We need a movable palletising station for small food and parts packers who can't justify a fixed robot cell. A collaborative arm takes cartons off the customer's conveyor and stacks them on two Euro pallets (EN 13698-1), one each side, which people bring in and take out with a hand truck. The arm is to be ours too, so that we control spares and margin. It carries 20 kg at the flange, gripper included; the flange is ISO 9409-1-50-4-M6. Cartons are 400 x 400 mm, 200 to 400 high, up to 16 kg. They stop 1.2 m behind the middle of the station on a belt 900 mm high. Stacks go up to 1.7 m with the pallet, at six cartons a minute.

There's no fence, so the arm has to notice when it touches someone, and a stop must work even if one part of the stop circuit fails. Many customers won't let us drill the floor. Two people should be able to free the machine and roll it to another line within an hour. The station may take 3.2 x 1.6 m of floor, bays included, and weigh 500 kg without pallets, because of our tail lift. There's one 230 V, 16 A socket, with 2,000 W of it for the arm, and air at 6 bar. Halls are dry but dusty; the arm should be IP54.

We'll build 50 a year and I want parts and labour under €30,000 a station. We're a small machine builder with a sheet metal, welding and machining shop. Our press brake only makes bends with a straight line, and I won't pay more than €5,000 for tooling any single part.

**Design reasoning**

**What the farthest carton asks of the arm**

The pallets stand left and right, the conveyor is behind, and the front is left to the operator and the hand truck. A 400 mm carton on a pallet's outer front corner has its centre 444 mm forward and, with the pallet pushed against its outer guide, 1,135 mm sideways. That is 1,220 mm from the arm's first axis; the pick, at 1.2 m, is no farther.

With the tool plumb, the bend axis J5 is 381 mm above the carton's top. It therefore works between 725 mm (first layer of low cartons) and 2,081 mm (a full stack). I put the shoulder axis J2 at 1,399 mm, almost midway. The farthest point is then √(1,220² + 682²) = 1,400 mm away. An upper arm of 845 mm and a forearm of 734 mm give 1,579 mm; with the 129 mm wrist, the reach is 1,708 mm. A 1,500 mm arm would give 1,371 mm and miss the corner unless it stood on a lifting column. The longer arm on a fixed column saves that axis, its guides and its cost.

**Two stacks close to a turning arm**

The upper arm runs 250 mm beside J1, carried from one side. A fork round it would need a second bearing and a wider casting. The J2 housing's far end swings at a radius of 422 mm, and a pallet can come no closer than 495 mm, so 73 mm remain beside a square stack. The elbow steps back to 10 mm from J1's plane. The forearm starts there and is cranked 203 mm out, which leaves room for the wrist on the same line.

**Standing still without floor anchors**

Bolting down would be the simple way, but it is ruled out at many sites. The weight goes low instead: a 20 mm chassis plate of about 78 kg and two ballast plates of about 57 kg each. More ballast would eat into the tail lift's 500 kg.

Four levelling feet with rubber pads stand 453 mm from J1. With the floor frame bolted on and a friction of 0.7, they hold about 440 × 9.81 × 0.7 × 0.453 = 1,370 N m, against J1's peak of 1,070. Sideways, the feet alone resist tipping with at most 460 × 9.81 × 0.25 = 1,130 N m, while J2 can peak at 1,147. So four dock plates bolt the feet to the floor frame, whose inner guides stand on the floor 383 to 495 mm out. The guides also have anchor holes for sites that allow them.

On its feet, the cabinet's castors hang 2 mm clear. To move it, eight dock bolts come out, the front tie slides off, and the feet are wound up.

**Six joints from one pattern**

Each joint is a cartridge with a frameless motor, strain wave gear, crossed roller bearing, brake, torque sensor and drive board. J1 and J2 share size 45, J3 is size 32, J4 and J5 size 25, and J6 size 20. One pattern means turning programs that differ only in their sizes, and one assembly routine, which helps the €30,000.

Judging contact from motor current would be cheaper, but gear friction hides light touches. A four-spoke sensor after the gear measures the output itself. The roller bearing takes tilting loads past it.

Steady torque is motor × ratio × 0.75, or the gear's permitted average if that is less:

- J1: 8.2 × 120 × 0.75 = 738 N m. Gravity doesn't load it, so this accelerates the swing.
- J2: the motor gives 984 N m and the gear allows 819. Stretched out, 20 kg at 1.7 m gives 334 N m and the links an estimated 356, so about 690 N m in all; at the farthest low carton, about 560. Both exceed the gear's nominal 523, which costs life.
- J3: the motor gives 324 N m and the gear allows 281. A level forearm with the tool plumb needs about 213: 20 × 9.81 × 0.734 = 144 for the load, and the rest, by estimate, for forearm and wrist. That is above its nominal 178 too. Before release, the life of both gears has to be worked out for the stacking cycle; if it is too short, they must be a size larger.
- J4 and J5: 93 N m each. With the tool plumb, the load hangs below J5 and needs little.
- J6: 37 N m, to turn the carton.

J2's brake holds 8 × 160 = 1,280 N m at the output.

**Hollow, curved links at fifty a year**

Eight links are sand cast in A356 and machined at their seats. Die casting would break the €5,000 limit, and welded links would need many fitted pieces for these curved shapes. Most walls are 7 to 8 mm. The straight upper arm is a turned 6061 tube, 122 mm outside.

Cartridges slide in at the castings' mouths. The open backs give access to the screws between links, the drive boards and the harness. Printed PA12 covers, 2 mm thick, close them on foam tape squeezed from 3 to 2.2 mm. Printing them needs no tooling.

**A cabinet for a straight press brake**

The frame is welded from 60 x 60 x 4 mm steel tube. A 120 mm square column, bolted through its rails, carries the arm; its plate is ground and reamed after welding. The wall panels are 2 mm steel, laser cut; those at the two ends have rolled corners.

The hood goes from a rectangle to nearly round, which our brake can't make. It is vacuum formed in ABS over one tool and carries no load.

The guides are 5 mm steel, flared at the front. The bays are 840 mm wide, which gives an 800 mm pallet 20 mm a side.

**Holding a leaky carton**

Six 64 mm bellows cups span 360 mm, so they stay 20 mm inside the carton's edge. At only 0.4 bar of vacuum they hold 6 × 3,217 × 0.04 = 770 N, nearly five times a 16 kg carton's weight. Each cup has a valve that shuts if it leaks. The ejector hangs under the printed hub, with a non-return valve that slows the loss of vacuum if the air fails, so that the arm can set the carton down. What vacuum the leakiest cartons allow, and how long it then lasts, has to be tested.

**Stopping, wiring and air**

The bought controller feeds the motors with 48 V through a contactor. A separate safe rail feeds the brakes and gate drivers through a safety relay. Either one alone stops the arm. A key in the back wall frees a trapped person, one brake at a time.

Inside the arm, three strands run through the hollow joints, held on both sides of each, with slack between. The air hose runs outside in a conduit, which limits J1 and J4 to J6 to half a turn each way. J1 needs at most 123° from the conveyor, for a stack's inner front carton.

**Building and servicing it**

Cartridges are built on the bench. The cabinet is welded, coated and fitted out, then rolled into the floor frame. Hood and console go on, the arm is bolted on from the base outward with its harness, and covers and gripper follow.

The forearm sits dry on its hub and comes off with eight screws to free J4. Encoder rings are bonded and the gears greased for life, so a worn cartridge is exchanged whole.

**Check against the brief**

Several changes needed before release are not yet in the model. Above all, it still has no safety laser scanners, and the plate at the shoulder casting's neck is still too thin.

- 20 kg at the flange: met by the joint ratings, with the life of J2's and J3's gears still to be worked out. Even with the tool level, it loads J5 with only 20 × 9.81 × 0.129 = 25 N m, and J3 with 20 × 9.81 × 0.863 = 169 plus about 70 for forearm and wrist. A tall carton on its side would be too much, as J5 then carries 20 kg only to 93 / (20 × 9.81) = 0.47 m, and the carton's centre lies at 0.58 m. The program must therefore keep cartons upright, as stacking does anyway. A 16 kg carton and the gripper, about 2 kg, make 18.
- Cartons, pick and 1.7 m stacks: met in reach, 1,400 of 1,579 mm. Outer cartons go down first.
- Six a minute: to be tested. The longest swing takes 1.2 s at 100°/s, plus ramps.
- Euro pallets: met. Tool flange: met in bolt circle, threads, pilot bore, pin hole and outside. The flange's body is 91 mm across, not the standard's 63, so a 63 mm step stands 8 mm high on its face; cut into it, the step would meet the flange board's screw holes, which end 1.8 mm behind.
- No fence: missed for now, and contact forces to be tested. At 100°/s, a carton 1.22 m out moves at 2.1 m/s, too fast for touch alone to protect anyone. Before release, safety laser scanners that see past both full stacks must be added to slow the arm when someone comes near, which costs money and output. Their number and places, their fields from the arm's measured stopping time, the hand truck's way past them and their wiring to the controller's safety inputs have to be worked out. Stop circuit: two ways by design, both switched by one two-channel safety relay; to be tested.
- Undrilled floor: to be tested, as it rests on the friction assumed. Tipping on the frame still has to be worked out with the push of a fast swing or stop at shoulder height; if it fails, the frame must be wider. Unanchored, the outer guides are held only at their rear ends, and a truck can push their fronts aside, so they need stiffer rear corners; at about 9 kg each, they are too light for non-slip pads to hold them.
- Moving within an hour: to be tested.
- Floor space: met without the scanners, 2.89 x 1.44 m with the sensor leads; whether they fit within 3.2 x 1.6 m has to be checked.
- Mass: 440 kg by estimate, to be weighed.
- Supply: met. Controller and 24 V supply give 2,240 W, about 10 A; the arm's share is 2,000 W. Air at 6 bar suits the ejector.
- IP54 arm: to be tested. The vented cabinet is only IP20, too open for its controls in dusty halls: it needs finer filters, which will want cleaning, and sealed gaps, and its cooling must then be worked out.
- €30,000 and €5,000 a tool: not costed; parts, hours and every pattern and mould have yet to be priced. The shared cartridge pattern, fixed column, sand castings, printed covers and laser-cut steel serve them.
- Strength: the shoulder casting's floor is 12 mm thick. At 9 mm it would see an estimated 137 MPa under J2's peak against a yield of 165, which is too little near people. A third thicker, its bending stress is 137 / 1.33² = 77 MPa. The plate at the casting's neck, which carries J2, is still 9 mm thick outside its screw pad, and J1's peak bends it in the same way: by the same estimate to about 137 × 1,070 / 1,147 = 128 MPa, again too little near people. Before release it must be made 12 mm thick all over too, which lowers this to 128 / 1.33² = 72 MPa. The fatigue of both still has to be worked out, and so has the place that then has the least margin. The neck plates of elbow and wrist, only 7 and 5 mm thick outside their pads, come first, and must be thickened if they fall short. The yield of 165 holds only for A356 in the T6 temper, which the model doesn't call for yet. The first casting gets a radiograph and a load test.

design.py (build123d, millimetres) builds the pieces and their assembly, and ends with product, the parts list, where each made piece names the folder of its shop programs. Its other words: bodies: what moves as one, the first standing still; joins: how the copies of a body hold; joints: a tree, each at 0 in the pose drawn; stops: copies that meet at the end of a range; couples: gears, screws, belts and cables; cables: drawn only; order: each copy with the way it comes from, and how far; show: about six seconds of the product at work; beside: lies by the product; yearly: how many are made in a year; spec: the ratings, loads, sizes and flows of such a product; drives: what moves each axis; tools: tool points with their payload. Part 1 of 6:

FILE: design.py
"""Mobile cobot palletising station: a six-axis 20 kg arm on a wheeled cabinet, docked between two Euro pallets."""

import math
from collections import defaultdict, namedtuple
from functools import cache
from types import SimpleNamespace as Sizes

from build123d import *


# ---------------------------------------------------------------- axes
MOUNT_Z = 1055  # the arm's mounting face above the floor
SHOULDER_Z = 344  # J2 above the mounting face
UPPER_ARM, FOREARM, WRIST = 845, 734, 129
SIDE_STEP = 10  # J4 beside J1
TUBE_Y = 250  # the upper arm's tube beside J1
CRANK = 203  # the forearm's far end beside J4
POSE = (184.7, 42, 77.5, 0, 60.5, 4.7)  # J1 to J6, from the upright arm

# ---------------------------------------------------------------- fits and threads
PLAY = 0.06  # off a turned spigot's diameter
PRINT_PLAY = 0.2  # off a printed sleeve's diameter
CENTRING = 0.01  # off the ground or fine-bored spigots that centre a strain wave gear
REGISTER_GRIP = 0.03  # on an end shield's spigot, so that turning's scatter leaves it no play; the screws draw it home
CAST_PLAY = 0.15  # off a spigot's diameter in a milled casting
BOND = 0.06  # glue line, on the diameter
DOWEL_GRIP, DOWEL_PLAY = 0.02, 0.05  # off the hole that a dowel is pressed into, and on the one that it slides into
CLOCKING_PLAY = 0.2  # on the holes for dowels beside a ground spigot, which alone centres the piece
RETAINED = 0.024  # for the retaining compound in a thin bearing's seat
EDGE, LEAD_IN = 0.4, 0.8  # chamfers
PITCH = {2: 0.4, 2.5: 0.45, 3: 0.5, 4: 0.7, 5: 0.8, 6: 1, 8: 1.25, 10: 1.5, 12: 1.75, 16: 2, 20: 2.5}
FINE_PITCH = {8: 1, 18: 1, 20: 1.5}
CLEAR = {2: 2.4, 2.5: 2.9, 3: 3.4, 4: 4.5, 5: 5.5, 6: 6.6, 8: 9, 10: 11, 12: 13.5, 16: 17.5}
HEAD = {2: 3.8, 2.5: 4.5, 3: 5.5, 4: 7, 5: 8.5, 6: 10, 8: 13, 10: 16, 12: 18}  # ISO 4762
SUNK_HEAD = 2.24  # ISO 10642, in diameters
LENGTHS = (4, 5, 6, 8, 10, 12, 14, 16, 18, 20, 22, 25, 30, 35, 40, 45, 50, 55, 60, 65, 70, 80, 90)

UP = (Align.CENTER, Align.CENTER, Align.MIN)
DOWN = (Align.CENTER, Align.CENTER, Align.MAX)
FLIP = Rot(180, 0, 0)

# A set of like holes. Each place lies on the work with its z pointing out of it.
# kind: drill, ream, counterbore, countersink (d is the screw's), tap (blind), tap through, tap fine (through)
Holes = namedtuple("Holes", "kind d depth places")


def countersink(d, depth):
    """Its cone runs on above the face, for work that is curved."""
    rim, clear = SUNK_HEAD * d, CLEAR[d]
    return turned([(0, -depth), (clear, -depth), (clear, (clear - rim) / 2), (rim + 3, 1.5), (0, 1.5)])


def cut_holes(*sets):
    """Cuts sets of holes into the part that is being built."""
    for kind, d, depth, places in sets:
        sink = countersink(d, depth + 0.1) if kind == "countersink" else None
        with Locations(*places):
            add(sink, mode=Mode.SUBTRACT) if sink else Cylinder(d / 2, depth, align=DOWN, mode=Mode.SUBTRACT)
            if kind == "tap":
                Cylinder((d - PITCH[d]) / 2, depth + 2.5 * PITCH[d], align=DOWN, mode=Mode.SUBTRACT)


def circle_of(pcd, count, z, start=0.0, down=False):
    """Places on a bolt circle at height z, looking up or down."""
    return [Rot(0, 0, start + 360 * k / count) * Pos(pcd / 2, 0, z) * (FLIP if down else Rot()) for k in range(count)]


def spokes_of(d, count, z, start=0.0):
    """Places round a cylinder of diameter d, looking outward."""
    return [Rot(0, 0, start + 360 * k / count) * Pos(d / 2, 0, z) * Rot(0, 90, 0) for k in range(count)]


def grid_of(dx, dy, z, down=False):
    """Places on the four corners of a rectangle."""
    return [Pos(i * dx / 2, j * dy / 2, z) * (FLIP if down else Rot()) for i in (-1, 1) for j in (-1, 1)]


def chamfered(profile):
    """A turned piece's profile, (diameter, z) or (diameter, z, chamfer), as plain (radius, z) corners."""
    corners, out = [Vector(p[0] / 2, p[1]) for p in profile], []
    for k, (p, here) in enumerate(zip(profile, corners)):
        neighbours = corners[k - 1], corners[(k + 1) % len(corners)]
        out += [here + (n - here).normalized() * p[2] for n in neighbours] if len(p) > 2 else [here]
    return [(round(p.X, 4), round(p.Y, 4)) for p in out]


def half_section(profile):
    """The sketch to revolve about z."""
    with BuildSketch(Plane.XZ) as sketch:
        with BuildLine():
            Polyline(*chamfered(profile), close=True)
        make_face()
    return sketch.sketch


def ring_profile(bore, outside, z0, z1, edge=EDGE):
    return [(bore, z0, edge), (outside, z0, edge), (outside, z1, edge), (bore, z1, edge)]


def plain_ring(bore, outside, z0, z1):
    return [(bore, z0), (outside, z0), (outside, z1), (bore, z1)]


def turned(profile, *holes):
    """A round piece with its holes."""
    with BuildPart() as piece:
        revolve(half_section(profile), Axis.Z)
        cut_holes(*holes)
    return piece.part


def screw_length(least):
    return next(length for length in LENGTHS if length >= least - 0.01)


def tapped_holes(d, depth, places):
    """A bought unit's tapped holes, as product lists them."""
    return [{"male": False, "d": d, "pitch": PITCH[d], "from": xyz(at), "to": xyz(at * Pos(0, 0, -depth))} for at in places]


def xyz(place):
    return [round(v, 3) for v in place.position]


def way(place, direction=(0, 0, 1)):
    """A direction given in a place's axes, in the outer axes."""
    return [round(v, 6) for v in ((place * Pos(direction)).position - place.position).normalized()]


# ================================================================ standard parts
@cache
def make_cap_screw(d, length):
    with BuildPart() as screw:
        revolve(half_section([(0, -length), (d, -length), (d, 0), (HEAD[d], 0), (HEAD[d], d), (0, d)]), Axis.Z)
        with BuildSketch(Plane.XY.offset(d)):
            RegularPolygon(0.39 * d, 6, major_radius=False)
        extrude(amount=-0.55 * d, mode=Mode.SUBTRACT)
    return screw.part


@cache
def make_sunk_screw(d, length):
    with BuildPart() as screw:
        revolve(half_section([(0, -length), (d, -length), (d, (1 - SUNK_HEAD) * d / 2), (SUNK_HEAD * d, 0), (0, 0)]), Axis.Z)
        with BuildSketch():
            RegularPolygon(d / 3, 6, major_radius=False)
        extrude(amount=-0.4 * d, mode=Mode.SUBTRACT)
    return screw.part


@cache
def make_button_screw(d, length):
    with BuildPart() as screw:
        revolve(half_section([(0, -length), (d, -length), (d, 0), (1.9 * d, 0), (1.6 * d, 0.3 * d), (0.9 * d, 0.55 * d), (0, 0.55 * d)]), Axis.Z)
        with BuildSketch(Plane.XY.offset(0.55 * d)):
            RegularPolygon(0.3 * d, 6, major_radius=False)
        extrude(amount=-0.35 * d, mode=Mode.SUBTRACT)
    return screw.part


NUT = {5: (8, 4.7), 6: (10, 5.2), 8: (13, 6.8), 10: (16, 8.4), 16: (24, 14.8)}  # ISO 4032: across flats, height
LOCK_NUT_H = {5: 6.2, 6: 7, 8: 9.2, 10: 11.4}  # with its nylon ring
WASHER = {5: (5.3, 10, 1), 6: (6.4, 12, 1.6), 8: (8.4, 16, 1.6), 10: (10.5, 20, 2)}  # ISO 7089
STUD = {6: (16, 7.5), 8: (25, 9)}  # ISO 13918 PT: length, flange
STUD_FLANGE_H = 1
RIVET_NUT = Sizes(m=4, hole=6, head=9, head_t=1, length=10, thread=4.5)


@cache
def make_nut(d):
    with BuildPart() as nut:
        with BuildSketch():
            RegularPolygon(NUT[d][0] / 2, 6, major_radius=False)
            Circle(d / 2, mode=Mode.SUBTRACT)
        extrude(amount=NUT[d][1])
    return nut.part


@cache
def make_lock_nut(d):
    with BuildPart() as nut:
        add(make_nut(d))
        revolve(half_section([(d, NUT[d][1]), (0.9 * NUT[d][0], NUT[d][1]), (0.9 * NUT[d][0], LOCK_NUT_H[d]), (d, LOCK_NUT_H[d])]), Axis.Z)
    return nut.part


@cache
def make_weld_stud(d):
    length, flange = STUD[d]
    return turned([(0, 0), (flange, 0), (flange, STUD_FLANGE_H), (d, STUD_FLANGE_H), (d, length), (0, length)])


def make_rivet_nut():
    """Without the collar that its neck folds to behind the sheet"""
    n = RIVET_NUT
    return turned([(n.m, -n.length), (n.hole, -n.length), (n.hole, 0), (n.head, 0), (n.head, n.head_t), (n.m + 0.7, n.head_t), (n.m + 0.7, n.thread - n.length), (n.m, n.thread - n.length)])


@cache
def make_washer(d):
    bore, outside, t = WASHER[d]
    return turned(plain_ring(bore, outside, 0, t))


@cache
def make_dowel(d, length):
    return turned([(0, 0), (d, 0, 0.1 * d), (d, length, 0.1 * d), (0, length)])


@cache
def make_insert(d, length):
    return turned([(d, -length), (d + 1, -length), (d + 1, 0), (d, 0)])


@cache
def make_o_ring(bore, cord):
    """Its round cord is drawn with eight sides"""
    with BuildPart() as ring:
        with BuildSketch(Plane.XZ):
            with Locations(((bore + cord) / 2, 0)):
                RegularPolygon(cord / 2, 8)
        revolve(axis=Axis.Z)
    return ring.part


@cache
def make_sleeve(bore, outside, length):
    return turned(plain_ring(bore, outside, 0, length))


# ================================================================ sheet metal
# A flat blank (underside on z = 0), its bends in the order of making, and the holes drilled afterwards. What lies left of a bend's line folds.
Sheet = namedtuple("Sheet", "flat t bends holes base", defaults=((), (), (0, 0)))
Bend = namedtuple("Bend", "start end angle radius")


def k_factor(radius, t):
    return 0.38 if radius <= t else 0.43 if radius <= 3 * t else 0.5


def allowance(angle, radius, t):
    return math.radians(abs(angle)) * (radius + k_factor(radius, t) * t)


def bend_frames(bend, t):
    """The bend's zone in the flat (x along its line), its axis, and the move of what lies beyond it."""
    a, b, width = Vector(bend.start), Vector(bend.end), allowance(bend.angle, bend.radius, t)
    zone = Plane((a + b) / 2, x_dir=b - a, z_dir=(0, 0, 1)).location
    axis = zone * Pos(0, -width / 2, t + bend.radius if bend.angle > 0 else -bend.radius)
    return zone, axis, axis * Rot(bend.angle, 0, 0) * axis.inverse() * zone * Pos(0, -width, 0) * zone.inverse()


def folded(sheet):
    """Extrudes the blank's panels and revolves its bend zones, each where the bends before it take it."""
    flat, t = sheet.flat, sheet.t
    zones = [bend_frames(b, t)[0] * Face.make_rect((Vector(b.end) - Vector(b.start)).length, allowance(b.angle, b.radius, t)) for b in sheet.bends]
    panels = (flat - zones).faces() if zones else flat.faces()
    panel_at = lambda point: min(range(len(panels)), key=lambda k: panels[k].distance_to(point))
    moves, solids, waiting = {panel_at(Vector(sheet.base)): Location()}, [], list(zip(sheet.bends, zones))
    while waiting:
        bend, strip = waiting.pop(0)
        zone, axis, move = bend_frames(bend, t)
        width = allowance(bend.angle, bend.radius, t)
        spans = [(zone.inverse() * f).bounding_box() for f in (flat & strip).faces()]
        parent, child = (panel_at((zone * Pos(spans[0].center().X, side * (width / 2 + 0.2))).position) for side in (-1, 1))
        if parent not in moves:
            waiting.append((bend, strip))
            continue
        moves[child] = moves[parent] * move
        for span in spans:
            edge = zone * Pos(span.center().X, -width / 2, t / 2) * Face.make_rect(span.size.X, t, Plane.XZ)
            solids.append(moves[parent] * Solid.revolve(edge, abs(bend.angle), Axis(axis.position, Plane(axis).x_dir * math.copysign(1, bend.angle))))
    solids += [move * Solid.extrude(panels[k], (0, 0, t)) for k, move in moves.items()]
    with BuildPart() as piece:
        add(solids)
        cut_holes(*sheet.holes)
    return piece.part


def round_corners(sketch, points, radius):
    fillet([sketch.vertices().sort_by_distance(p)[0] for p in points], radius)


# ================================================================ joint cartridges
BOARD_T, STANDOFF_H, READ_GAP, READ_HEAD = 1.6, 14, 0.4, (5, 7, 2.6)
ROTOR_BEARING_W, LIP = 7, 1.5  # LIP: a shoulder between two seats
NIP = 0.2  # left open beside each outer roller ring, so that the screws clamp the ring
WAVE_SOCKET, NOSE_GAP = 3, 0.3  # the wave generator's socket for the rotor shaft, and what stays open at its floor, so that the screws clamp the bearing
SPRING_ROOM, SPRING_H, SPRING_FREE, SPRING_T = 2, 2.4, 4.5, 0.6  # the wave spring behind the rear rotor bearing: fitted, drawn, free, strip
TUBE_BUSH_L, TUBE_EDGE, ROTOR_RING_L, OUTPUT_RING_L, OUTPUT_RING_LIP, GAUGE_HOLE, GAUGE_LEAD = 10, 0.3, 9, 4.5, 0.8, 6.5, 1.2
SHIM_T = 1  # under each encoder ring: a pack of 0.1 to 1.9, chosen with a depth gauge from the standoffs, sets its gap within 0.05
GLAND_DEPTH, GLAND_WIDTH = 0.75, 1.25  # of a step for an O-ring, in cords
REGISTER_L, BRAKE_PILOT_H = 3.5, 2  # the spigots of end shield and brake in the motor housing
HUB_TEETH, TOOTH = 12, (3, 1.3, 0.08)  # the brake's spline: a tooth's width, height and play
HEAT_BLOCK_H, GAP_PAD_T = STANDOFF_H - 2, 2.5
# core: each of the harness's three strands.  tie_off: how far beside the axis they are tied.  wave: their slack, to each side in the wire tube.  tube_seal: seat, width.
# plug: depth, pitch of its three plugs, height.  block: a heat block's middle along and beside the motor lead's ray, its length and width
LARGE_DRIVE = Sizes(name="large", d=100, pcd=76, tube=(18, 22), shaft_bore=24, tube_seal=(28, 4), ring_seat=36, rings=(34, 48), shim=45, core=4, tie_off=3, wave=3.5, plug_r=37, plug=(10, 5.6, 9),
                    power_pin=2.6, phase_r=(26, 34, 42), phase_pin=3, phase_plug=5.6, brake_r=38, gauge_r=17, block=(33.5, 10, 15, 8), bus_amps=40, peak_amps=65)
SMALL_DRIVE = Sizes(name="small", d=60, pcd=46, tube=(11, 13), shaft_bore=15, tube_seal=(18, 3), ring_seat=22, rings=(20, 31), shim=30, core=2.8, tie_off=1.2, wave=2, plug_r=22.5, plug=(6, 4, 6),
                    power_pin=1.9, phase_r=(15, 19.6, 24.2), phase_pin=1.8, phase_plug=3.6, brake_r=24, gauge_r=13, block=(21.5, 6, 9, 4), bus_amps=25, peak_amps=20)
LEAD_ANGLE, BRAKE_ANGLE, KEYPAD_PADS = 300, 60, (25, -2)  # where the leads meet a board
POWER_PLUG, SIGNAL_PLUG = (3, 5.6, 6), (2.4, 5.2, 4)  # two poles and four: depth, width, height
GUIDE_STANDOFF_H, GUIDE_T, GUIDE_WALL, GUIDE_TURN = 8, 2.5, 0.8, Rot(0, 0, -60)  # the harness guide over a drive board
BLADE_T, BLADE_LIP, REAR_TIE_Z, FRONT_TIE_Z, CABLE_TIE = 4, 1, 13.5, 24, (2.5, 1)  # the blades to which the harness is tied, above the board and beyond the output's pilot


class Joint:
    """One size of cartridge: its catalogue parts, and the stack of faces that follows from them."""

    def __init__(self, size, drive, spline, cup, roller, motor, journal, rotor_bearing, brake, mount, link, hub_screw, clamp_t, sensor_t, wall, dowel, cord, gauge_angle, grams):
        self.size, self.drive, self.journal, self.rotor_bearing, self.dowel, self.grams = size, drive, journal, rotor_bearing, dowel, grams
        self.spline_d, self.spline_w, self.spline_pcd, self.spline_m, self.pilot = spline
        self.cup_d, self.cup_l, self.boss_d, self.boss_bore, self.cup_pcd, self.cup_m = cup
        self.roller_bore, self.roller_d, self.roller_w = roller
        self.stator_d, self.stack, self.stator_bore, self.rotor_bore, self.end_winding, self.torque, self.lead = motor
        self.brake_d, self.brake_l, self.brake_pcd, self.brake_torque = brake
        self.flange_d, self.mount_pcd, self.mount_m, self.mount_n = mount
        self.link_pcd, self.link_m, self.link_n, self.link_pilot, self.link_t = link
        self.hub_m, self.wall, self.sensor_t, self.cord, self.gauge_angle = hub_screw, wall, sensor_t, cord, gauge_angle
        self.step = 6 if self.roller_w > 10 else 3  # how far a shoulder covers a roller ring
        self.output_d = self.roller_bore + 2 * self.step
        self.seal_d, self.seal_w = self.output_d + 8, 4 if self.step > 3 else 3
        self.gland_depth, self.gland_width = GLAND_DEPTH * cord, GLAND_WIDTH * cord
        self.rim_bore = self.link_pcd - 1.6 * self.link_m
        self.hub_d = self.cup_pcd + (1.75 if size > 20 else 1.5) * self.cup_m
        self.hub_pcd = (journal + drive.shaft_bore) / 2
        self.motor_d = self.stator_d + 2 * wall
        self.boss_t = 0.75 * self.cup_m
        self.register = self.stator_d + 1  # clear of the stator's glue
        self.brake_hub_d = max(journal - 1, drive.ring_seat + 6)
        self.seat_t = round(2.3 * self.mount_m)  # the ring in a casting that takes the mounting screws
        self.dowel_r = self.output_d / 2 - dowel / 2 - 1.5
        self.z_clamp = self.mount_m + 2
        self.z_roller = self.z_clamp + clamp_t
        self.z_mouth = self.z_roller - 0.5 - cord  # the gear housing's front
        self.z_sensor = self.z_roller + self.roller_w
        self.z_cup = self.z_sensor + sensor_t
        self.z_seat = self.z_sensor + 4 if self.output_d + 12 < self.spline_d and self.step > 3 else self.z_cup + 5
        self.z_spline = self.z_cup + self.cup_l
        self.z_shield = self.z_spline + self.spline_w
        self.z_front = self.z_shield + 9  # the front rotor bearing
        self.z_nose = self.z_front - WAVE_SOCKET + NOSE_GAP  # the rotor shaft's front end
        self.z_motor = self.z_front + ROTOR_BEARING_W - REGISTER_L  # the motor housing's flange
        self.z_stack = self.z_front + ROTOR_BEARING_W + 2 + self.end_winding
        self.z_rear = self.z_stack + self.stack + self.end_winding + 2  # the rear rotor bearing
        self.z_hub = self.z_rear + ROTOR_BEARING_W + 1  # the shoulder for the brake's hub
        self.z_brake = self.z_rear + ROTOR_BEARING_W + SPRING_ROOM + BRAKE_PILOT_H
        self.z_back = self.z_brake + self.brake_l
        self.z_board = self.z_back + STANDOFF_H
        self.z_rings = self.z_board - READ_HEAD[2] - READ_GAP  # the magnet rings' faces
        self.z_rotor_shim = self.z_rings - ROTOR_RING_L - SHIM_T
        self.z_shaft_end = self.z_rings - OUTPUT_RING_L - 1
        self.ear_t = self.spline_m + 2.5  # the motor housing's flange
        grip = self.z_motor + self.ear_t - self.z_spline
        self.spline_screw = screw_length(grip + 1.2 * self.spline_m)
        self.spline_thread = self.spline_screw - grip + 1.6 * PITCH[self.spline_m]
        self.mount_screw = screw_length(self.z_seat - self.z_clamp + 1.6 * self.mount_m)
        self.link_screw = screw_length(self.link_t + 1.5 * self.link_m)
        self.link_thread = self.link_screw - self.link_t + 1.6 * PITCH[self.link_m]
        self.rim_screw = screw_length(self.z_cup - self.link_m - 6.5)
        self.rim_seat = self.z_cup - 1.5 - self.rim_screw if self.z_cup - self.link_m - 2 > self.rim_screw else self.link_m + 0.5
        self.cup_screw = screw_length(self.boss_t + 1.05 * self.cup_m)
        self.web_z = self.z_shield - 0.45 * self.spline_w  # where the wave generator's screws bear
        self.hub_screw = screw_length(self.z_front - WAVE_SOCKET - self.web_z + 1.3 * hub_screw)
        self.brake_screw = screw_length(self.brake_l - 4 + 5)

    def mount_places(self, z, down=True):
        return circle_of(self.mount_pcd, self.mount_n, z, 180 / self.mount_n, down)

    def clamp_places(self, z):
        return circle_of(self.mount_pcd, 4, z, 0, True)

    def link_places(self, z, down=True):
        return circle_of(self.link_pcd, self.link_n, z, 180 / self.link_n, down)

    def rim_places(self, z):
        return circle_of(self.link_pcd, self.link_n, z, 0, True)

    def dowel_places(self, z, down=True):
        return circle_of(2 * self.dowel_r, 1, z, 11.25, down)

    def sensor_dowel_places(self, z, down=True):
        return circle_of(self.link_pcd, 2, z, 180 / self.link_n, down)

    def spline_places(self, z):
        return circle_of(self.spline_pcd, 12, z)

    def cup_places(self, z):
        return circle_of(self.cup_pcd, 8, z, 22.5)

    def hub_places(self, z):
        return circle_of(self.hub_pcd, 4, z, 45, True)

    def brake_places(self, z):
        return circle_of(self.brake_pcd, 3, z, 90)

    def board_places(self, z):
        return circle_of(self.drive.pcd, 3, z, 30)

    def gauge_lead_places(self, z):
        return circle_of(self.drive.tube[1] + GAUGE_HOLE + 3, 1, z, self.gauge_angle, True)


# spline: outside, width, bolt circle, screw, pilot.  cup: diameter, length, boss, bore, bolt circle, screw.  roller: bore, outside, width.
# motor: outside, stack, stator bore, rotor bore, end winding, N m, each phase's core.  brake: outside, length, bolt circle, N m.
# mount: flange, bolt circle, screw, count.  link: bolt circle, screw, count, pilot, plate.  cord: of the O-rings.  gauge_angle: where the gauges' lead leaves the output.
# grams: circular spline, cup, wave generator, roller bearing, stator stack, windings, rotor, rotor bearing, brake, its disc and its hub
SIZE_45 = Joint(45, LARGE_DRIVE, (155, 19, 140, 8, 124), (114, 31.3, 72, 32, 54, 12), (120, 150, 16), (115, 50, 87, 72, 6.5, 8.2, 4), 50, 65, (112, 20, 100, 8),
                (181, 168, 6, 12), (104, 8, 12, 80, 12), 4, 9, 14, 5, 5, 1.5, 270, (1150, 290, 690, 720, 400, 1320, 680, 52, 1000, 70, 135))
SIZE_32 = Joint(32, LARGE_DRIVE, (110, 14, 100, 5, 90), (81, 23.8, 52, 26, 40, 8), (100, 116, 8), (85, 35, 64, 51, 5.5, 3.6, 2.8), 40, 52, (88, 18, 76, 4),
                (141, 129, 5, 12), (87, 6, 8, 66, 10), 4, 7, 10, 3, 4, 1, 270, (450, 120, 270, 155, 205, 500, 290, 33, 560, 32, 41))
SIZE_25 = Joint(25, SMALL_DRIVE, (85, 10, 75, 4, 67), (63.5, 21.8, 40, 20, 30, 6), (70, 100, 13), (60, 25, 45, 35, 4.5, 1.25, 2.3), 30, 42, (64, 16, 54, 2),
                (117, 108, 4, 12), (60, 5, 8, 46, 8), 3, 6, 8, 3, 3, 1, 270, (180, 70, 135, 350, 100, 155, 105, 26, 280, 14, 32))
SIZE_20 = Joint(20, SMALL_DRIVE, (70, 7.5, 62, 3, 54), (50.8, 21.3, 32, 16, 24, 4), (50, 66, 8), (50, 14, 36, 28, 4, 0.5, 1.7), 25, 37, (55, 14, 46, 0.8),
                (85, 78, 3, 8), (43, 3, 8, 32, 8), 2.5, 6, 7, 2.5, 3, 1, 0, (100, 44, 70, 80, 47, 60, 36, 22, 170, 7, 23))
PILOT_H, SHAFT_SEAL_W = 3, 4  # PILOT_H: the circular spline's spigots
LINK_PILOT_H = 4
GAUGE_ROOM = 3.5  # between output flange and sensor


def output_flange_profile(j):
    """Its back is faced to the roller ring's measured width, so that the sensor's rim lies flat on both."""
    bore, tube = j.drive.tube
    floor = j.z_sensor - GAUGE_ROOM
    return [(bore, -LINK_PILOT_H, LEAD_IN), (j.link_pilot - CAST_PLAY, -LINK_PILOT_H, LEAD_IN), (j.link_pilot - CAST_PLAY, 0), (j.output_d, 0, LEAD_IN), (j.output_d, j.z_roller),
            (j.roller_bore, j.z_roller), (j.roller_bore, j.z_sensor, EDGE), (j.rim_bore, j.z_sensor, 0.2), (j.rim_bore, floor), (tube + BOND, floor, EDGE), (tube + BOND, 2), (bore, 2)]


def output_flange_holes(j):
    """The gauges' plug passes through its hole, and the lead is then potted there, which keeps the grease in."""
    return [Holes("counterbore", HEAD[j.link_m] + 0.5, j.rim_seat, j.rim_places(0)), Holes("drill", CLEAR[j.link_m], j.z_sensor, j.rim_places(0)),
            Holes("tap", j.link_m, j.link_thread, j.link_places(0)), Holes("ream", j.dowel - DOWEL_GRIP, 2 * j.dowel, j.dowel_places(0)),
            Holes("ream", j.dowel - DOWEL_GRIP, j.dowel + 1, j.sensor_dowel_places(j.z_sensor, False)),
            Holes("drill", GAUGE_HOLE, j.z_sensor - GAUGE_ROOM + LINK_PILOT_H, j.gauge_lead_places(-LINK_PILOT_H))]


def make_output_flange(j):
    return turned(output_flange_profile(j), *output_flange_holes(j))


def sensor_profile(j):
    """The rim clamps the roller bearing's inner ring and centres in the output flange; a spigot on the hub centres the cup."""
    bore, nose = j.drive.shaft_bore - 0.5 * (j.size < 30), j.z_sensor - 1.5
    return [(bore, nose, EDGE), (j.rim_bore - CENTRING, nose, EDGE), (j.rim_bore - CENTRING, j.z_sensor), (j.output_d, j.z_sensor), (j.output_d, j.z_cup - 1, EDGE), (j.hub_d, j.z_cup - 1),
            (j.hub_d, j.z_cup), (j.boss_bore - CENTRING, j.z_cup), (j.boss_bore - CENTRING, j.z_cup + 1.5, 0.2), (bore, j.z_cup + 1.5)]


def sensor_holes(j):
    return [Holes("tap through", j.link_m, j.sensor_t - 1, j.rim_places(j.z_sensor)), Holes("ream", j.dowel + CLOCKING_PLAY, j.sensor_t - 1, j.sensor_dowel_places(j.z_sensor)),
            Holes("tap through", j.cup_m, j.sensor_t + 1.5, [at * FLIP for at in j.cup_places(j.z_sensor - 1.5)])]


def sensor_windows(j):
    """Four arc slots leave four spokes: mean radius, width, and the angle that each slot's centre line spans."""
    inner, outer = j.hub_d / 2 + 0.25, j.rim_bore / 2 - 0.8
    mean, width = (inner + outer) / 2, outer - inner
    return mean, width, 90 - math.degrees((width + 0.7 * j.sensor_t) / mean)


def make_torque_sensor(j):
    mean, width, span = sensor_windows(j)
    with BuildPart() as sensor:
        revolve(half_section(sensor_profile(j)), Axis.Z)
        with BuildSketch(Plane.XY.offset(j.z_sensor - 2)):
            for k in range(4):
                with BuildLine(mode=Mode.PRIVATE) as middle:
                    CenterArc((0, 0), mean, 90 * k + 45 - span / 2, span)
                SlotArc(middle.edge(), width)
        extrude(amount=j.sensor_t + 3, mode=Mode.SUBTRACT)
        cut_holes(*sensor_holes(j))
    return sensor.part


def clamp_ring_profile(j):
    back, inner, seal = j.z_mouth - NIP, j.roller_d - 2 * j.step, j.z_clamp + j.seal_w
    return [(j.seal_d, j.z_clamp, EDGE), (j.flange_d, j.z_clamp, EDGE), (j.flange_d, back), (j.roller_d - PLAY, back), (j.roller_d - PLAY, j.z_roller, 0.2),
            (inner, j.z_roller), (inner, seal), (j.seal_d, seal)]


def clamp_ring_holes(j):
    t = j.z_mouth - NIP - j.z_clamp
    return [Holes("drill", CLEAR[j.mount_m], t, j.mount_places(j.z_clamp)), Holes("drill", CLEAR[3], t, j.clamp_places(j.z_clamp))]


def make_clamp_ring(j):
    return turned(clamp_ring_profile(j), *clamp_ring_holes(j))


def o_ring_step(j, bore, face, floor):
    """From a bore out to its face: the step in which an O-ring lies round the spigot that enters it."""
    return [(bore, floor, 0.2), (bore + 2 * j.gland_width, floor), (bore + 2 * j.gland_width, face)]


def gear_housing_profile(j):
    """An O-ring at each end keeps the grease in."""
    front, room, body = j.z_mouth, j.roller_d - 2 * j.step, j.spline_d - CAST_PLAY
    return [*o_ring_step(j, j.roller_d, front, front - NIP + j.gland_depth), (j.flange_d, front), (j.flange_d, j.z_seat, LEAD_IN), (body, j.z_seat), (body, j.z_spline, LEAD_IN),
            *o_ring_step(j, j.pilot, j.z_spline, j.z_spline - j.gland_depth)[::-1], (j.pilot, j.z_cup + 0.5), (room, j.z_cup + 0.5), (room, j.z_sensor), (j.roller_d, j.z_sensor)]


def gear_housing_holes(j):
    return [Holes("drill", CLEAR[j.mount_m], j.z_seat - j.z_mouth, j.mount_places(j.z_mouth)), Holes("tap", 3, 8, j.clamp_places(j.z_mouth)),
            Holes("tap", j.spline_m, j.spline_thread, j.spline_places(j.z_spline))]


def make_gear_housing(j):
    return turned(gear_housing_profile(j), *gear_housing_holes(j))


def end_shield_profile(j):
    """Seats the shaft seal from the gear's side and the front rotor bearing from the motor's; that seat and the spigot are turned in one chucking."""
    back, lip, seat, spigot = j.z_front + ROTOR_BEARING_W, j.rotor_bearing - 4, j.rotor_bearing + RETAINED, j.register + REGISTER_GRIP
    return [*o_ring_step(j, j.pilot, j.z_shield, j.z_shield + j.gland_depth), (j.spline_d - 1, j.z_shield), (j.spline_d - 1, j.z_motor), (spigot, j.z_motor), (spigot, back, EDGE),
            (seat, back, EDGE), (seat, j.z_front), (lip, j.z_front), (lip, j.z_front - LIP), (j.rotor_bearing + 1, j.z_front - LIP),
            (j.rotor_bearing + 1, j.z_shield + PILOT_H + 0.5, EDGE), (j.pilot, j.z_shield + PILOT_H + 0.5)]


def end_shield_holes(j):
    return [Holes("drill", CLEAR[j.spline_m], j.z_motor - j.z_shield, j.spline_places(j.z_motor))]


def make_end_shield(j):
    return turned(end_shield_profile(j), *end_shield_holes(j))


def motor_housing_profile(j):
    """The register for the end shield is bored in one chucking with the rear bore, in which the bearing's outer ring floats and the brake is centred."""
    bore, room, seat, shoulder, step = j.stator_d + BOND, j.stator_d - 3, j.rotor_bearing + RETAINED, j.z_stack + j.stack, j.z_motor + REGISTER_L + 0.5
    return [(j.register, j.z_motor, EDGE), (j.spline_d - 1, j.z_motor), (j.spline_d - 1, j.z_motor + j.ear_t, EDGE), (j.motor_d, j.z_motor + j.ear_t), (j.motor_d, j.z_brake),
            (seat, j.z_brake, EDGE), (seat, j.z_rear, EDGE), (room, j.z_rear), (room, shoulder), (bore, shoulder), (bore, step + 0.5), (j.register, step)]


def motor_housing_holes(j):
    return [Holes("drill", CLEAR[j.spline_m], j.ear_t, [at * FLIP for at in j.spline_places(j.z_motor)]), Holes("tap", 3, 6.8, j.brake_places(j.z_brake))]


def lead_slot(j):
    """Open to the rim and to the back, so that the three phases leave beside the brake with their plugs on: the centre of its round end, its width and its floor."""
    width = math.ceil(3 * j.lead + 1)
    return max(j.rotor_bearing / 2 + 2.5, j.stator_d / 2 - 10) + width / 2, width, j.z_rear - 5


def make_motor_housing(j):
    centre, width, floor = lead_slot(j)
    with BuildPart() as housing:
        revolve(half_section(motor_housing_profile(j)), Axis.Z)
        with BuildSketch(Plane.XY.offset(floor).rotated((0, 0, LEAD_ANGLE))):
            SlotCenterPoint((centre + 10, 0), (centre, 0), width)
        extrude(amount=j.z_brake - floor, mode=Mode.SUBTRACT)
        cut_holes(*motor_housing_holes(j))
    return housing.part


def rotor_shaft_profile(j):
    """Its tail carries the brake's hub and the encoder ring, and its end seats the wire tube's seal."""
    bore, drum, shoulder, tail = j.drive.shaft_bore, j.rotor_bore - BOND, j.journal + 2, j.drive.ring_seat - BOND
    nose, front, end = j.z_nose, j.z_front + ROTOR_BEARING_W, j.z_shaft_end
    seal_d, seal_w = j.drive.tube_seal
    return [(bore, nose), (j.journal, nose, 0.2), (j.journal, front), (shoulder, front), (shoulder, front + 2), (j.rotor_bore + 3, front + 2), (j.rotor_bore + 3, j.z_stack),
            (drum, j.z_stack), (drum, j.z_rear - 2, 0.2), (shoulder, j.z_rear - 2), (shoulder, j.z_rear), (j.journal - RETAINED, j.z_rear), (j.journal - RETAINED, j.z_hub, 0.2),
            (tail, j.z_hub), (tail, end, EDGE), (seal_d, end, EDGE), (seal_d, end - seal_w), (bore, end - seal_w, 0.2)]


def rotor_shaft_holes(j):
    return [Holes("tap", j.hub_m, j.hub_screw - (j.z_nose - j.web_z) + 1.2, j.hub_places(j.z_nose))]


def brake_flats(j):
    """Across the two flats that drive the brake's steel hub over its whole length, and where they start."""
    return j.drive.ring_seat - 2, j.z_hub


def make_rotor_shaft(j):
    across, start = brake_flats(j)
    with BuildPart() as shaft:
        revolve(half_section(rotor_shaft_profile(j)), Axis.Z)
        with Locations((across / 2 + 5, 0, start), (-across / 2 - 5, 0, start)):
            Box(10, j.journal, j.z_shaft_end - start, align=UP, mode=Mode.SUBTRACT)
        cut_holes(*rotor_shaft_holes(j))
    return shaft.part


def wire_tube_ends(j):
    return 2, j.z_rings - OUTPUT_RING_LIP - SHIM_T


def make_wire_tube(j):
    """Ground outside, where the bush and the seal run."""
    return turned(ring_profile(*j.drive.tube, *wire_tube_ends(j), TUBE_EDGE))


def make_cable_bush(drive):
    """Lines the last output flange's bore, where the harness bends."""
    return make_sleeve(drive.tube[0] - 1.6, drive.tube[0] - BOND, LINK_PILOT_H + 2)


def liner_sizes(drive):
    """Bore and outside of a printed sleeve that lines the harness's way."""
    return drive.tube[0] - PRINT_PLAY - 2 * GUIDE_WALL, drive.tube[0] - PRINT_PLAY


def make_blade(drive, foot, tie_z):
    """The three strands lie side by side on its face, toward -y; a lip keeps the cable tie on, and a flute takes the gauges' lead."""
    face, top = drive.tie_off + drive.core / 2, tie_z + CABLE_TIE[0] / 2 + 1.5
    with BuildPart() as blade:
        for z0, thick in ((foot, BLADE_T), (top - 1.2, BLADE_T + BLADE_LIP)):
            with BuildSketch(Plane.XY.offset(z0)):
                with Locations((0, face + thick / 2)):
                    RectangleRounded(3 * drive.core, thick, 1)
            extrude(amount=top - z0)
        with BuildSketch(Plane.XY.offset(foot)):
            with Locations((0, face)):
                SlotOverall(2 * GAUGE_LEAD, GAUGE_LEAD, rotation=90)
        extrude(amount=top - foot, mode=Mode.SUBTRACT)
    return blade.part


def guide_places(drive, z):
    return circle_of(drive.pcd, 3, z, 30)[:2]


def make_harness_guide(drive):
    """Stands on two standoffs over the drive board, whose top is z = 0: it lines the board's bore, and holds the harness on the joint's fixed side."""
    (bore, outside), foot = liner_sizes(drive), GUIDE_STANDOFF_H
    blade = GUIDE_TURN * make_blade(drive, foot, REAR_TIE_Z)
    with BuildPart() as guide:
        with BuildSketch(Plane.XY.offset(foot)):
            Circle(outside / 2 + 1.5)
            for at in guide_places(drive, 0):
                SlotCenterPoint(at.position / 2, at.position, 7.5)
        extrude(amount=GUIDE_T)
        revolve(half_section([(0, -BOARD_T - 1), (outside, -BOARD_T - 1, 0.3), (outside, foot), (0, foot)]), Axis.Z)
        Hole(bore / 2)
        add(blade)
        cut_holes(Holes("drill", CLEAR[3], GUIDE_T, guide_places(drive, foot + GUIDE_T)))
    return guide.part


def make_harness_post(drive):
    """Bonded in the output flange's bore, whose mouth is z = 0: it lines that, and holds the harness on the joint's turning side."""
    (bore, outside), collar, deep = liner_sizes(drive), drive.tube[1] + 2, LINK_PILOT_H + 2
    blade = make_blade(drive, 0, FRONT_TIE_Z)
    with BuildPart() as post:
        revolve(half_section([(bore, -deep), (outside, -deep, 0.3), (outside, 0), (collar, 0), (collar, 4, EDGE), (bore, 4, LEAD_IN)]), Axis.Z)
        add(blade)
    return post.part


def make_cable_tie(drive):
    """Drawn tight round a blade and the three strands."""
    (wide, t), across, deep = CABLE_TIE, 3 * drive.core, drive.core + BLADE_T
    with BuildPart() as tie:
        with BuildSketch():
            with Locations((0, drive.tie_off + BLADE_T / 2)):
                RectangleRounded(across + 2 * t, deep + 2 * t, 1 + t)
                RectangleRounded(across, deep, 1, mode=Mode.SUBTRACT)
        extrude(amount=wide / 2, both=True)
        with Locations((0, drive.tie_off + drive.core / 2 + BLADE_T + t + 1.5, 0)):
            Box(4.5, 3, wide + 2)
    return tie.part


def make_tube_bush(drive):
    """In the rotor shaft, on the greased side of the seal: steadies the wire tube."""
    return make_sleeve(drive.tube[1] + 0.1, drive.shaft_bore - BOND, TUBE_BUSH_L)


def drive_board_holes(drive):
    return circle_of(drive.pcd, 3, BOARD_T, 30)


def make_drive_board(drive):
    with BuildPart() as board:
        with BuildSketch():
            Circle(drive.d / 2)
            Circle(drive.tube[0] / 2, mode=Mode.SUBTRACT)
        extrude(amount=BOARD_T)
        cut_holes(Holes("drill", 3.2, BOARD_T, drive_board_holes(drive)), *(Holes("drill", d, BOARD_T, [at * Pos(x, y) for at in plug_places(drive)]) for x, y, d in plug_pins(drive)),
                  Holes("drill", drive.phase_pin, BOARD_T, [Rot(0, 0, LEAD_ANGLE) * Pos(r, 0, BOARD_T) for r in drive.phase_r]))
    return board.part


def heat_block_places(drive, z):
    """Under the bridge, on both sides of the motor plug's pins."""
    out, aside = drive.block[:2]
    return [Rot(0, 0, LEAD_ANGLE) * Pos(out, side * aside, z) for side in (-1, 1)]


def make_heat_block(drive):
    """Leads the bridge's heat into the brake's body, and so into the motor housing."""
    with BuildPart() as block:
        Box(*drive.block[2:], HEAT_BLOCK_H, align=UP)
    return block.part


# ---------------------------------------------------------------- bought for the cartridges
def make_circular_spline(j):
    pilot, teeth, z0, z1 = j.pilot - CENTRING, j.cup_d + 0.4, j.z_spline, j.z_shield
    profile = [(teeth, z0 - PILOT_H), (pilot, z0 - PILOT_H, EDGE), (pilot, z0), (j.spline_d - 0.5, z0), (j.spline_d - 0.5, z1), (pilot, z1), (pilot, z1 + PILOT_H, EDGE), (teeth, z1 + PILOT_H)]
    return turned(profile, Holes("drill", CLEAR[j.spline_m], j.spline_w, j.spline_places(z1)))


def make_flexspline(j):
    z0, top, inner = j.z_cup, j.z_cup + j.boss_t, j.cup_d - 2
    profile = [(j.boss_bore, z0, EDGE), (j.boss_d, z0), (j.boss_d, top - 1), (j.cup_d - 0.6, top - 1), (j.cup_d - 0.6, j.z_spline), (j.cup_d, j.z_spline), (j.cup_d, j.z_shield),
               (inner, j.z_shield), (inner, top), (j.boss_bore, top)]
    return turned(profile, Holes("drill", CLEAR[j.cup_m], j.boss_t, j.cup_places(top)))


def make_wave_generator(j):
    """With its ball bearing; the hub is bored hollow, carries the seal and clamps the front rotor bearing."""
    d, hub, front, recess = j.cup_d - 2.4, j.journal + 4, j.z_shield - 0.8 * j.spline_w, j.hub_pcd + HEAD[j.hub_m] + 2
    profile = [(j.drive.shaft_bore, j.web_z), (recess, j.web_z), (recess, front), (d, front, LEAD_IN), (d, j.z_shield), (hub, j.z_shield), (hub, j.z_front, EDGE),
               (j.journal + CENTRING, j.z_front, 0.2), (j.journal + CENTRING, j.z_front - WAVE_SOCKET), (j.drive.shaft_bore, j.z_front - WAVE_SOCKET)]
    return turned(profile, Holes("drill", CLEAR[j.hub_m], j.z_front - WAVE_SOCKET - j.web_z, j.hub_places(j.web_z)))


def bearing_ring(bore, outside, width, inner):
    """One ring of a bearing, with half of what rolls between them."""
    seat, race = (bore, (bore + outside) / 2 - 0.25) if inner else (outside, (bore + outside) / 2 + 0.25)
    return turned([(seat, 0, EDGE), (race, 0), (race, width), (seat, width, EDGE)])


def make_roller_bearing(j, inner):
    return bearing_ring(j.roller_bore, j.roller_d, j.roller_w, inner)


def make_rotor_bearing(j, inner):
    return bearing_ring(j.journal, j.rotor_bearing, ROTOR_BEARING_W, inner)


def lip_seal(shaft, seat, width):
    """As it comes: its lip is tighter than the shaft, and its rim wider than the seat."""
    lip, rim = shaft - 0.7, seat + 0.2
    return turned([(shaft + 1.6, 0), (rim, 0), (rim, width), (seat - 2, width), (seat - 2, 1.2), (shaft + 2.8, 1.2), (shaft + 1.6, width - 0.6), (lip, width - 0.9)])


def make_output_seal(j):
    return lip_seal(j.output_d, j.seal_d, j.seal_w)


def make_shaft_seal(j):
    return lip_seal(j.journal + 4, j.rotor_bearing + 1, SHAFT_SEAL_W)


def make_tube_seal(drive):
    return lip_seal(drive.tube[1], *drive.tube_seal)


def make_wave_spring(j):
    """Drawn a little into what it presses on; it bears on the outer ring alone. Its four waves have straight flanks"""
    bore, outside = (j.journal + j.rotor_bearing) / 2 + 1, j.rotor_bearing - 0.5
    half = [(2, SPRING_H - SPRING_T), (0.3 * bore, 0), (outside / 2, 0)]
    underside = [(-y, z) for y, z in half[::-1]] + half
    with BuildPart() as wave:
        with BuildSketch(Plane.YZ):
            Polygon(*underside, *[(y, z + SPRING_T) for y, z in underside[::-1]], align=None)
        extrude(amount=outside / 2)
        revolve(Rot(0, 0, -45) * half_section(plain_ring(bore, outside, -1, SPRING_H + 1)), Axis.Z, 90, mode=Mode.INTERSECT)
    with BuildPart() as spring:
        with PolarLocations(0, 4):
            add(wave.part)
    return spring.part


def make_gap_pad(drive):
    """As it comes; the board squeezes it by a fifth."""
    with BuildPart() as pad:
        Box(*drive.block[2:], GAP_PAD_T, align=UP)
    return pad.part


def make_stator_stack(j):
    return turned([(j.stator_d - 6, j.z_stack), (j.stator_d, j.z_stack), (j.stator_d, j.z_stack + j.stack, EDGE), (j.stator_d - 6, j.z_stack + j.stack)])


def make_stator_windings(j):
    return turned(plain_ring(j.stator_bore, j.stator_d - 6, j.z_stack - j.end_winding, j.z_stack + j.stack + j.end_winding))


def make_motor_rotor(j):
    return turned([(j.rotor_bore, j.z_stack, EDGE), (j.stator_bore - 1.2, j.z_stack), (j.stator_bore - 1.2, j.z_stack + j.stack), (j.rotor_bore, j.z_stack + j.stack)])


def brake_disc_sizes(j):
    return j.brake_pcd - 10, j.z_brake + 2.2, 3  # diameter, face, thickness

def make_brake_magnet(j):
    """Counter plate, armature and coil body in one, round the room of the disc; its pilot enters the rear bearing's bore."""
    (disc, z, t), bore, nose = brake_disc_sizes(j), j.brake_hub_d + 1, j.z_brake - BRAKE_PILOT_H
    profile = [(bore, nose), (j.rotor_bearing, nose, 0.2), (j.rotor_bearing, j.z_brake), (j.brake_d, j.z_brake), (j.brake_d, j.z_back), (bore, j.z_back),
               (bore, z + t + 0.15), (disc + 1, z + t + 0.15), (disc + 1, z - 0.15), (bore, z - 0.15)]
    return turned(profile, Holes("counterbore", 6, 4, j.brake_places(j.z_back)), Holes("drill", CLEAR[3], j.brake_l, j.brake_places(j.z_back)), Holes("drill", 3, 7, j.board_places(j.z_back)))


def brake_spline(j, play=0.0):
    width, height, _ = TOOTH
    with BuildSketch() as spline:
        with PolarLocations(0, HUB_TEETH // 2, angular_range=180):
            Rectangle(j.brake_hub_d + 2, width + play)
        Circle(j.brake_hub_d / 2 + play, mode=Mode.INTERSECT)
        Circle(j.brake_hub_d / 2 - height + play)
    return spline.sketch


def make_brake_disc(j):
    """A steel carrier with a lining on each face; it slides on the hub's teeth."""
    (d, z, t), bore = brake_disc_sizes(j), brake_spline(j, TOOTH[2])
    with BuildPart() as disc:
        with BuildSketch(Plane.XY.offset(z)):
            Circle(d / 2)
            add(bore, mode=Mode.SUBTRACT)
        extrude(amount=t)
    return disc.part


def make_brake_hub(j):
    """Bonded on the shaft's flats; its far end is the shoulder for the encoder ring's shim."""
    (_, z, t), teeth = brake_disc_sizes(j), brake_spline(j)
    with BuildPart() as hub:
        revolve(half_section([(0, j.z_hub), (root := j.brake_hub_d - 2 * TOOTH[1], j.z_hub), (root, j.z_rotor_shim, EDGE), (0, j.z_rotor_shim)]), Axis.Z)
        with BuildSketch(Plane.XY.offset(j.z_hub)):
            add(teeth)
        extrude(amount=z + t + 2 - j.z_hub)
        with BuildSketch(Plane.XY.offset(j.z_hub)):
            Circle(j.drive.ring_seat / 2)
            Rectangle(brake_flats(j)[0] + BOND, j.journal, mode=Mode.INTERSECT)
        extrude(amount=j.z_rotor_shim - j.z_hub, mode=Mode.SUBTRACT)
    return hub.part


def make_rotor_ring(drive):
    """The incremental magnet ring; its face lies on z = 0, round the absolute ring."""
    return turned(plain_ring(drive.ring_seat, drive.rings[1], -ROTOR_RING_L, 0))


def make_output_ring(drive):
    """The absolute magnet ring; its lip stops on the shim at the wire tube's end."""
    (bore, tube), outside = drive.tube, drive.rings[0]
    return turned([(tube + BOND, -OUTPUT_RING_L), (outside, -OUTPUT_RING_L), (outside, 0), (bore, 0), (bore, -OUTPUT_RING_LIP), (tube + BOND, -OUTPUT_RING_LIP)])


def make_shim(bore, outside):
    """A pack of rings as one"""
    return turned(plain_ring(bore, outside, 0, SHIM_T))


def make_read_head():
    with BuildPart() as head:
        Box(*READ_HEAD, align=DOWN)
    return head.part


def make_gauge_bridge(j):
    """A foil ring with the amplifier, and a gauged arm along each spoke."""
    reach = j.rim_bore / 2 - 2
    with BuildPart() as foil:
        with BuildSketch(Plane.XY.offset(j.z_sensor - 1.5)):
            Rectangle(2 * reach, 0.5 * j.sensor_t)
            Rectangle(0.5 * j.sensor_t, 2 * reach)
            Circle(j.drive.shaft_bore / 2 + 2)
            Circle(j.drive.shaft_bore / 2 + 0.3, mode=Mode.SUBTRACT)
        extrude(amount=-0.8)
    return foil.part


def standoff_thread(high):
    return min(high - 3, 7)


def make_standoff(high):
    with BuildPart() as post:
        with BuildSketch():
            RegularPolygon(2.75, 6, major_radius=False)
        extrude(amount=high)
        Cylinder(1.5, 6, align=DOWN)
        cut_holes(Holes("drill", 3, standoff_thread(high), [Pos(0, 0, high)]))
    return post.part


def make_bus_plug(drive):
    """A header with a keyed plug for each strand, slim enough to be threaded through the wire tube one after another; as one piece"""
    deep, pitch, high = drive.plug
    with BuildPart() as plug:
        Box(deep, 3 * pitch, high / 4, align=UP)
        with GridLocations(0, pitch, 1, 3):
            Box(deep, pitch - 0.4, high, align=UP)
        with Locations(*[(-deep / 2, k * (pitch + 0.6), high / 2) for k in (-1, 0, 1)]):
            Box(1.2, 1, high / 2, align=UP, mode=Mode.SUBTRACT)
    return plug.part


def make_motor_plug(drive):
    """On top of the board: a header with a keyed plug for each phase, little wider than its core; as one piece"""
    (first, middle, last), wide, high = drive.phase_r, drive.phase_plug, drive.plug[2]
    with BuildPart() as plug:
        with Locations((middle, 0, 0)):
            Box(last - first + wide + 0.4, wide + 0.4, high / 3, align=UP)
        with Locations(*[(r, 0, 0) for r in drive.phase_r]):
            Cylinder(wide / 2, high, align=UP)
        with Locations(*[Pos(r, 0, high / 3) * Rot(0, 0, 90 * k) * Pos(wide / 2, 0, 0) for k, r in enumerate(drive.phase_r)]):
            Box(0.8, 1, high / 3, align=UP, mode=Mode.SUBTRACT)
    return plug.part


@cache
def make_small_plug(deep, wide, high):
    """A keyed plug and its header, as one piece"""
    with BuildPart() as plug:
        Box(deep, wide, high, align=UP)
        with Locations((deep / 2, 0, high / 2)):
            Box(1, wide / 3, high / 2, align=UP, mode=Mode.SUBTRACT)
    return plug.part


def plug_places(drive):
    """The bus plug on the neck's side, and the one whose cable runs through the wire tube."""
    return [Rot(0, 0, angle) * Pos(drive.plug_r, 0, BOARD_T) for angle in (90, 210)]


def plug_pins(drive):
    """x, y and hole of each: plus, minus, the safe rail, and the field bus's pair."""
    pitch = drive.plug[1]
    return [(0, pitch, drive.power_pin), (0, -pitch, drive.power_pin), (-2, 0, 0.8), (0, 0, 0.8), (2, 0, 0.8)]


def read_head_places(drive):
    inner, outer = drive.rings
    return [Rot(0, 0, 90) * Pos(inner / 2 - 1.5, 0, 0), Rot(0, 0, 210) * Pos(outer / 2 - 2, 0, 0)]


# ================================================================ arm castings and covers
# A housing is a barrel on z, with its mouth below, and a neck on +y; the origin is where their axes cross.
COVER_T, COVER_GAP, SEAM = 2, 2.2, 0.6  # the gap takes up the casting's scatter
GASKET_T, GASKET_W, COVER_PAD = 3, 4, 6  # the foam follows a lip that is cast up to 0.8 high or low
BAND_W, BAND_T = 11, 3.5  # the silver rings
SPIGOT_L, RADIAL_M, SUNK = 44, 6, 0.6  # SUNK: a radial screw's head under the surface
LINK_DOWEL, LINK_DOWEL_L, LINK_DOWEL_IN = 3, 10, 5  # clocks each bonded socket
CAP_H = 8
BASE_H = 229
J1_RISE = SIZE_45.z_seat - 3  # J1's output face above the base's rim
TUBE_D, TUBE_WALL, TUBE_BORE = 122, 6.5, 110  # its ends are bored
FOREARM_END_D, FOREARM_END_BORE = 86, 73


class Housing:
    """barrel: (radius, z) from the mouth up, closed by a dome or by top: (z, tilt, its edge's radius).  lean: of its last row, away from the neck.
    neck: (y, half width, half height, rise) from its end inward.  collar: the tube's diameter, the length, and the power by which it swells toward the neck.
    holds: the cartridge in the barrel, whose output face lies at z = face.  bolts_to: the cartridge that the neck is screwed to; otherwise the neck ends in a spigot.
    seam, opening: (y, z) of the cover's edge and of the casting's, under it.  screws: (z, angle) of the cover's screws on the +x side."""

    def __init__(self, barrel, neck, wall, seam, opening, screws, pull, holds=None, face=None, bolts_to=None, spigot=None, collar=None, top=None, lean=0):
        self.__dict__.update(barrel=barrel, neck=neck, wall=wall, seam=seam, opening=opening, screws=screws, pull=pull, holds=holds, bolts_to=bolts_to, spigot=spigot, collar=collar, top=top, lean=lean)
        self.mouth, self.neck_y, self.neck_r = barrel[0][1], neck[0][0], neck[0][1]
        self.face = self.mouth - 1 if face is None else face
        self.neck_end = Pos(0, self.neck_y, 0) * Rot(-90, 0, 0)  # z points out of the neck


SHOULDER = Housing(
    barrel=[(101, -114), (101.5, -70), (99, 0), (92, 70), (79, 125), (62, 170)], top=(137, 20, 6), wall=8,
    neck=[(120, 97, 97, 0), (106, 97, 97.5, 0.5), (80, 93, 104, 6), (50, 85, 111, 14), (15, 74, 108, 14)], bolts_to=SIZE_45, face=-115 + J1_RISE,
    seam=[(-130, -84), (-84, -80), (-10, 20), (62, 118), (85, 190)], opening=[(-130, -62), (-82, -61), (-23, 30), (50, 122), (70, 190)], screws=[(-25, -33), (56, 4)], pull=(0, -0.25, 1))
J2_HOUSING = Housing(
    barrel=[(97, -129), (101, -70), (103, 0), (100, 65), (91, 120), (81, 152), (68, 165), (48, 170), (0, 172)], wall=8, holds=SIZE_45,
    neck=[(160, 72, 78, 0), (135, 76, 87, 0), (105, 83, 100, -2), (70, 90, 112, -6), (35, 93, 114, -8)], spigot=TUBE_BORE, collar=(TUBE_D, 48, 1.5),
    seam=[(-130, -75), (-42, -62), (-12, 45), (40, 88), (130, 112)], opening=[(-130, 60), (0, 84), (40, 99), (130, 122)], screws=[(14, -42), (78, 4)], pull=(0, -0.16, 1))
J3_HOUSING = Housing(
    barrel=[(77, -104), (80, -55), (81, 0), (76, 55), (66, 102), (58, 125), (47, 135.5), (30, 139), (0, 140)], wall=8, holds=SIZE_32,
    neck=[(118, 67, 70, 0), (100, 68, 75, -1), (78, 71, 82, -4), (55, 73, 86, -7), (25, 74, 86, -8)], spigot=TUBE_BORE, collar=(TUBE_D, 37, 1.5),
    seam=[(-110, 30), (0, 42), (50, 70), (110, 92)], opening=[(-110, 46), (0, 58), (50, 82), (110, 102)], screws=[(47, -22)], pull=(0, 0, 1))
ELBOW = Housing(
    barrel=[(65, -96), (67, -50), (67, 0), (63, 40), (54, 76), (46, 95), (36, 104), (21, 107.5), (0, 108)], wall=8, holds=SIZE_25,
    neck=[(135, 77, 77, 0), (121, 76.5, 76.5, 0), (90, 71, 74, 0), (55, 62, 73, 0), (15, 52, 70, 0)], bolts_to=SIZE_32,
    seam=[(-100, -64), (-48, -60), (-5, 10), (32, 85), (50, 150)], opening=[(-100, -47), (-49, -46), (-20, 16), (20, 88), (38, 150)], screws=[(-15, -27), (46, 4)], pull=(0, -0.7, 1))
J5_HOUSING = Housing(
    barrel=[(64.5, -92), (71.5, -45), (75, 0), (71.5, 45), (59, 85), (36, 128)], top=(115, 12, 16), lean=20, wall=8, holds=SIZE_25,
    neck=[(88, 58, 68, 0), (72, 61, 76, 2), (55, 63, 83, 5), (34, 65, 89, 9), (10, 65, 93, 12)], spigot=FOREARM_END_BORE, collar=(FOREARM_END_D, 46, 0.9),
    seam=[(-110, -10), (0, 40), (44, 66), (80, 110)], opening=[(-110, 7), (-7, 54), (34, 78), (66, 118)], screws=[(28, -48), (56, 10)], pull=(0, -0.2, 1))
J6_HOUSING = Housing(
    barrel=[(47.5, -84), (51.5, -50), (53, -10), (50.5, 35), (43, 72), (30, 110)], top=(96, 14, 4), wall=7.5, holds=SIZE_20, face=-97,
    neck=[(110, 64.5, 64.5, 0), (96, 64, 64, 0), (72, 57, 61, 0), (45, 48, 59, 0), (12, 41, 58, 0)], bolts_to=SIZE_25,
    seam=[(-80, -56), (-30, -52), (0, 0), (26, 55), (60, 72)], opening=[(-80, -36), (-33, -35), (-12, 5), (17, 61), (60, 84)], screws=[(-37, -37)], pull=(0, -0.27, 1))
PAD_H = 3  # under the screw heads on a neck's plate; the shoulder's floor has the pad's thickness all over
OPEN_STATIONS, DOME_STATIONS = [k / 5 for k in range(6)], [k / 30 for k in range(28)]  # of a barrel's sections along its outline; a dome ends in a small flat
SCREW_SPAN = 16  # a row that is nearer to a screw gives way to it


@cache
def barrel_curve(h):
    """The barrel's outline; a dome closes square to its axis."""
    rows = [Vector(r, 0, z) for r, z in h.barrel]
    curve = Edge.make_spline(rows)
    return curve if h.top else Edge.make_spline(rows, [curve % 0, Vector(-1, 0, 0)])


@cache
def station(h, z):
    """How far along the outline a height lies."""
    return min((k / 400 for k in range(401)), key=lambda t: abs((barrel_curve(h) @ t).Z - z))


def barrel_point(h, t, inset):
    """Inset square to the outline, and level at the mouth."""
    curve = barrel_curve(h)
    return curve @ t + ((curve % t).cross(Vector(0, 1, 0)) if t else Vector(-1, 0, 0)) * inset


def inner_stations(h):
    """Inside, the faces run straight from row to row, with a break at each of the cover's screws"""
    screws = [z for z, _ in h.screws]
    return sorted(station(h, z) for z in screws + [z for r, z in h.barrel if r and all(abs(z - at) > SCREW_SPAN for at in screws)])


def top_plane(h, below=0.0):
    return Plane(Pos(0, 0, h.top[0]) * Rot(h.top[1], 0, 0) * Pos(0, 0, -below))


def has_cap(h):
    return h is SHOULDER


def barrel_centre(h, z):
    """On the axis at the mouth, and curving away from it."""
    return Vector(0, -h.lean * ((z - h.mouth) / (h.barrel[-1][1] - h.mouth)) ** 2, z)


@cache
def barrel_body(h, inset=0.0, whole=False):
    with BuildPart() as body:
        for t in inner_stations(h) if inset else OPEN_STATIONS if h.top else DOME_STATIONS:
            r, _, z = barrel_point(h, t, inset)
            with BuildSketch(Plane(barrel_centre(h, z), x_dir=(0, -1, 0))):  # each circle closes opposite the neck
                Circle(r)
        loft(ruled=inset > 0)
        if h.top and not whole:
            split(bisect_by=top_plane(h, inset + CAP_H * has_cap(h)), keep=Keep.BOTTOM)
            if not has_cap(h) and inset <= COVER_T and h.top[2] > inset + COVER_T:
                fillet(body.faces().filter_by(GeomType.PLANE).sort_by(Axis.Z)[-1].edges(), h.top[2] - inset)
    return body.part


def neck_plane(y, rise=0.0):
    return Plane((0, y, rise), x_dir=(0, 0, -1), z_dir=(0, 1, 0))


@cache
def neck_body(h, inset=0.0):
    rows = [(y, wide - inset, high - inset * 1.05, rise) for y, wide, high, rise in h.neck]
    with BuildPart() as body:
        for y, wide, high, rise in rows:
            with BuildSketch(neck_plane(y, rise)):
                Ellipse(max(high, wide + 0.01), wide)
        loft(ruled=inset > 0)
    return body.part


@cache
def skin(h, inset=0.0):
    with BuildPart() as body:
        add(barrel_body(h, inset))
        add(neck_body(h, inset))
    return body.part


def above(line, shift=0.0):
    """All that lies above a line (y, z) across a housing."""
    with BuildPart() as region:
        with BuildSketch(Plane.YZ):
            with BuildLine():
                path = [(y - shift, z + shift) for y, z in line]
                FilletPolyline(*path, radius=30)
                Polyline(path[-1], (path[-1][0], 260), (path[0][0], 260), path[0])
            make_face()
        extrude(amount=140, both=True)
    return region.part


def inboard(line, by):
    """The line's parallel on the cover's side."""
    normals = [Vector(a[1] - b[1], b[0] - a[0]).normalized() for a, b in zip(line, line[1:])]
    return [tuple(Vector(point) + (p + q) * by / (1 + p.dot(q)))[:2] for point, p, q in zip(line, normals[:1] + normals, normals + normals[-1:])]
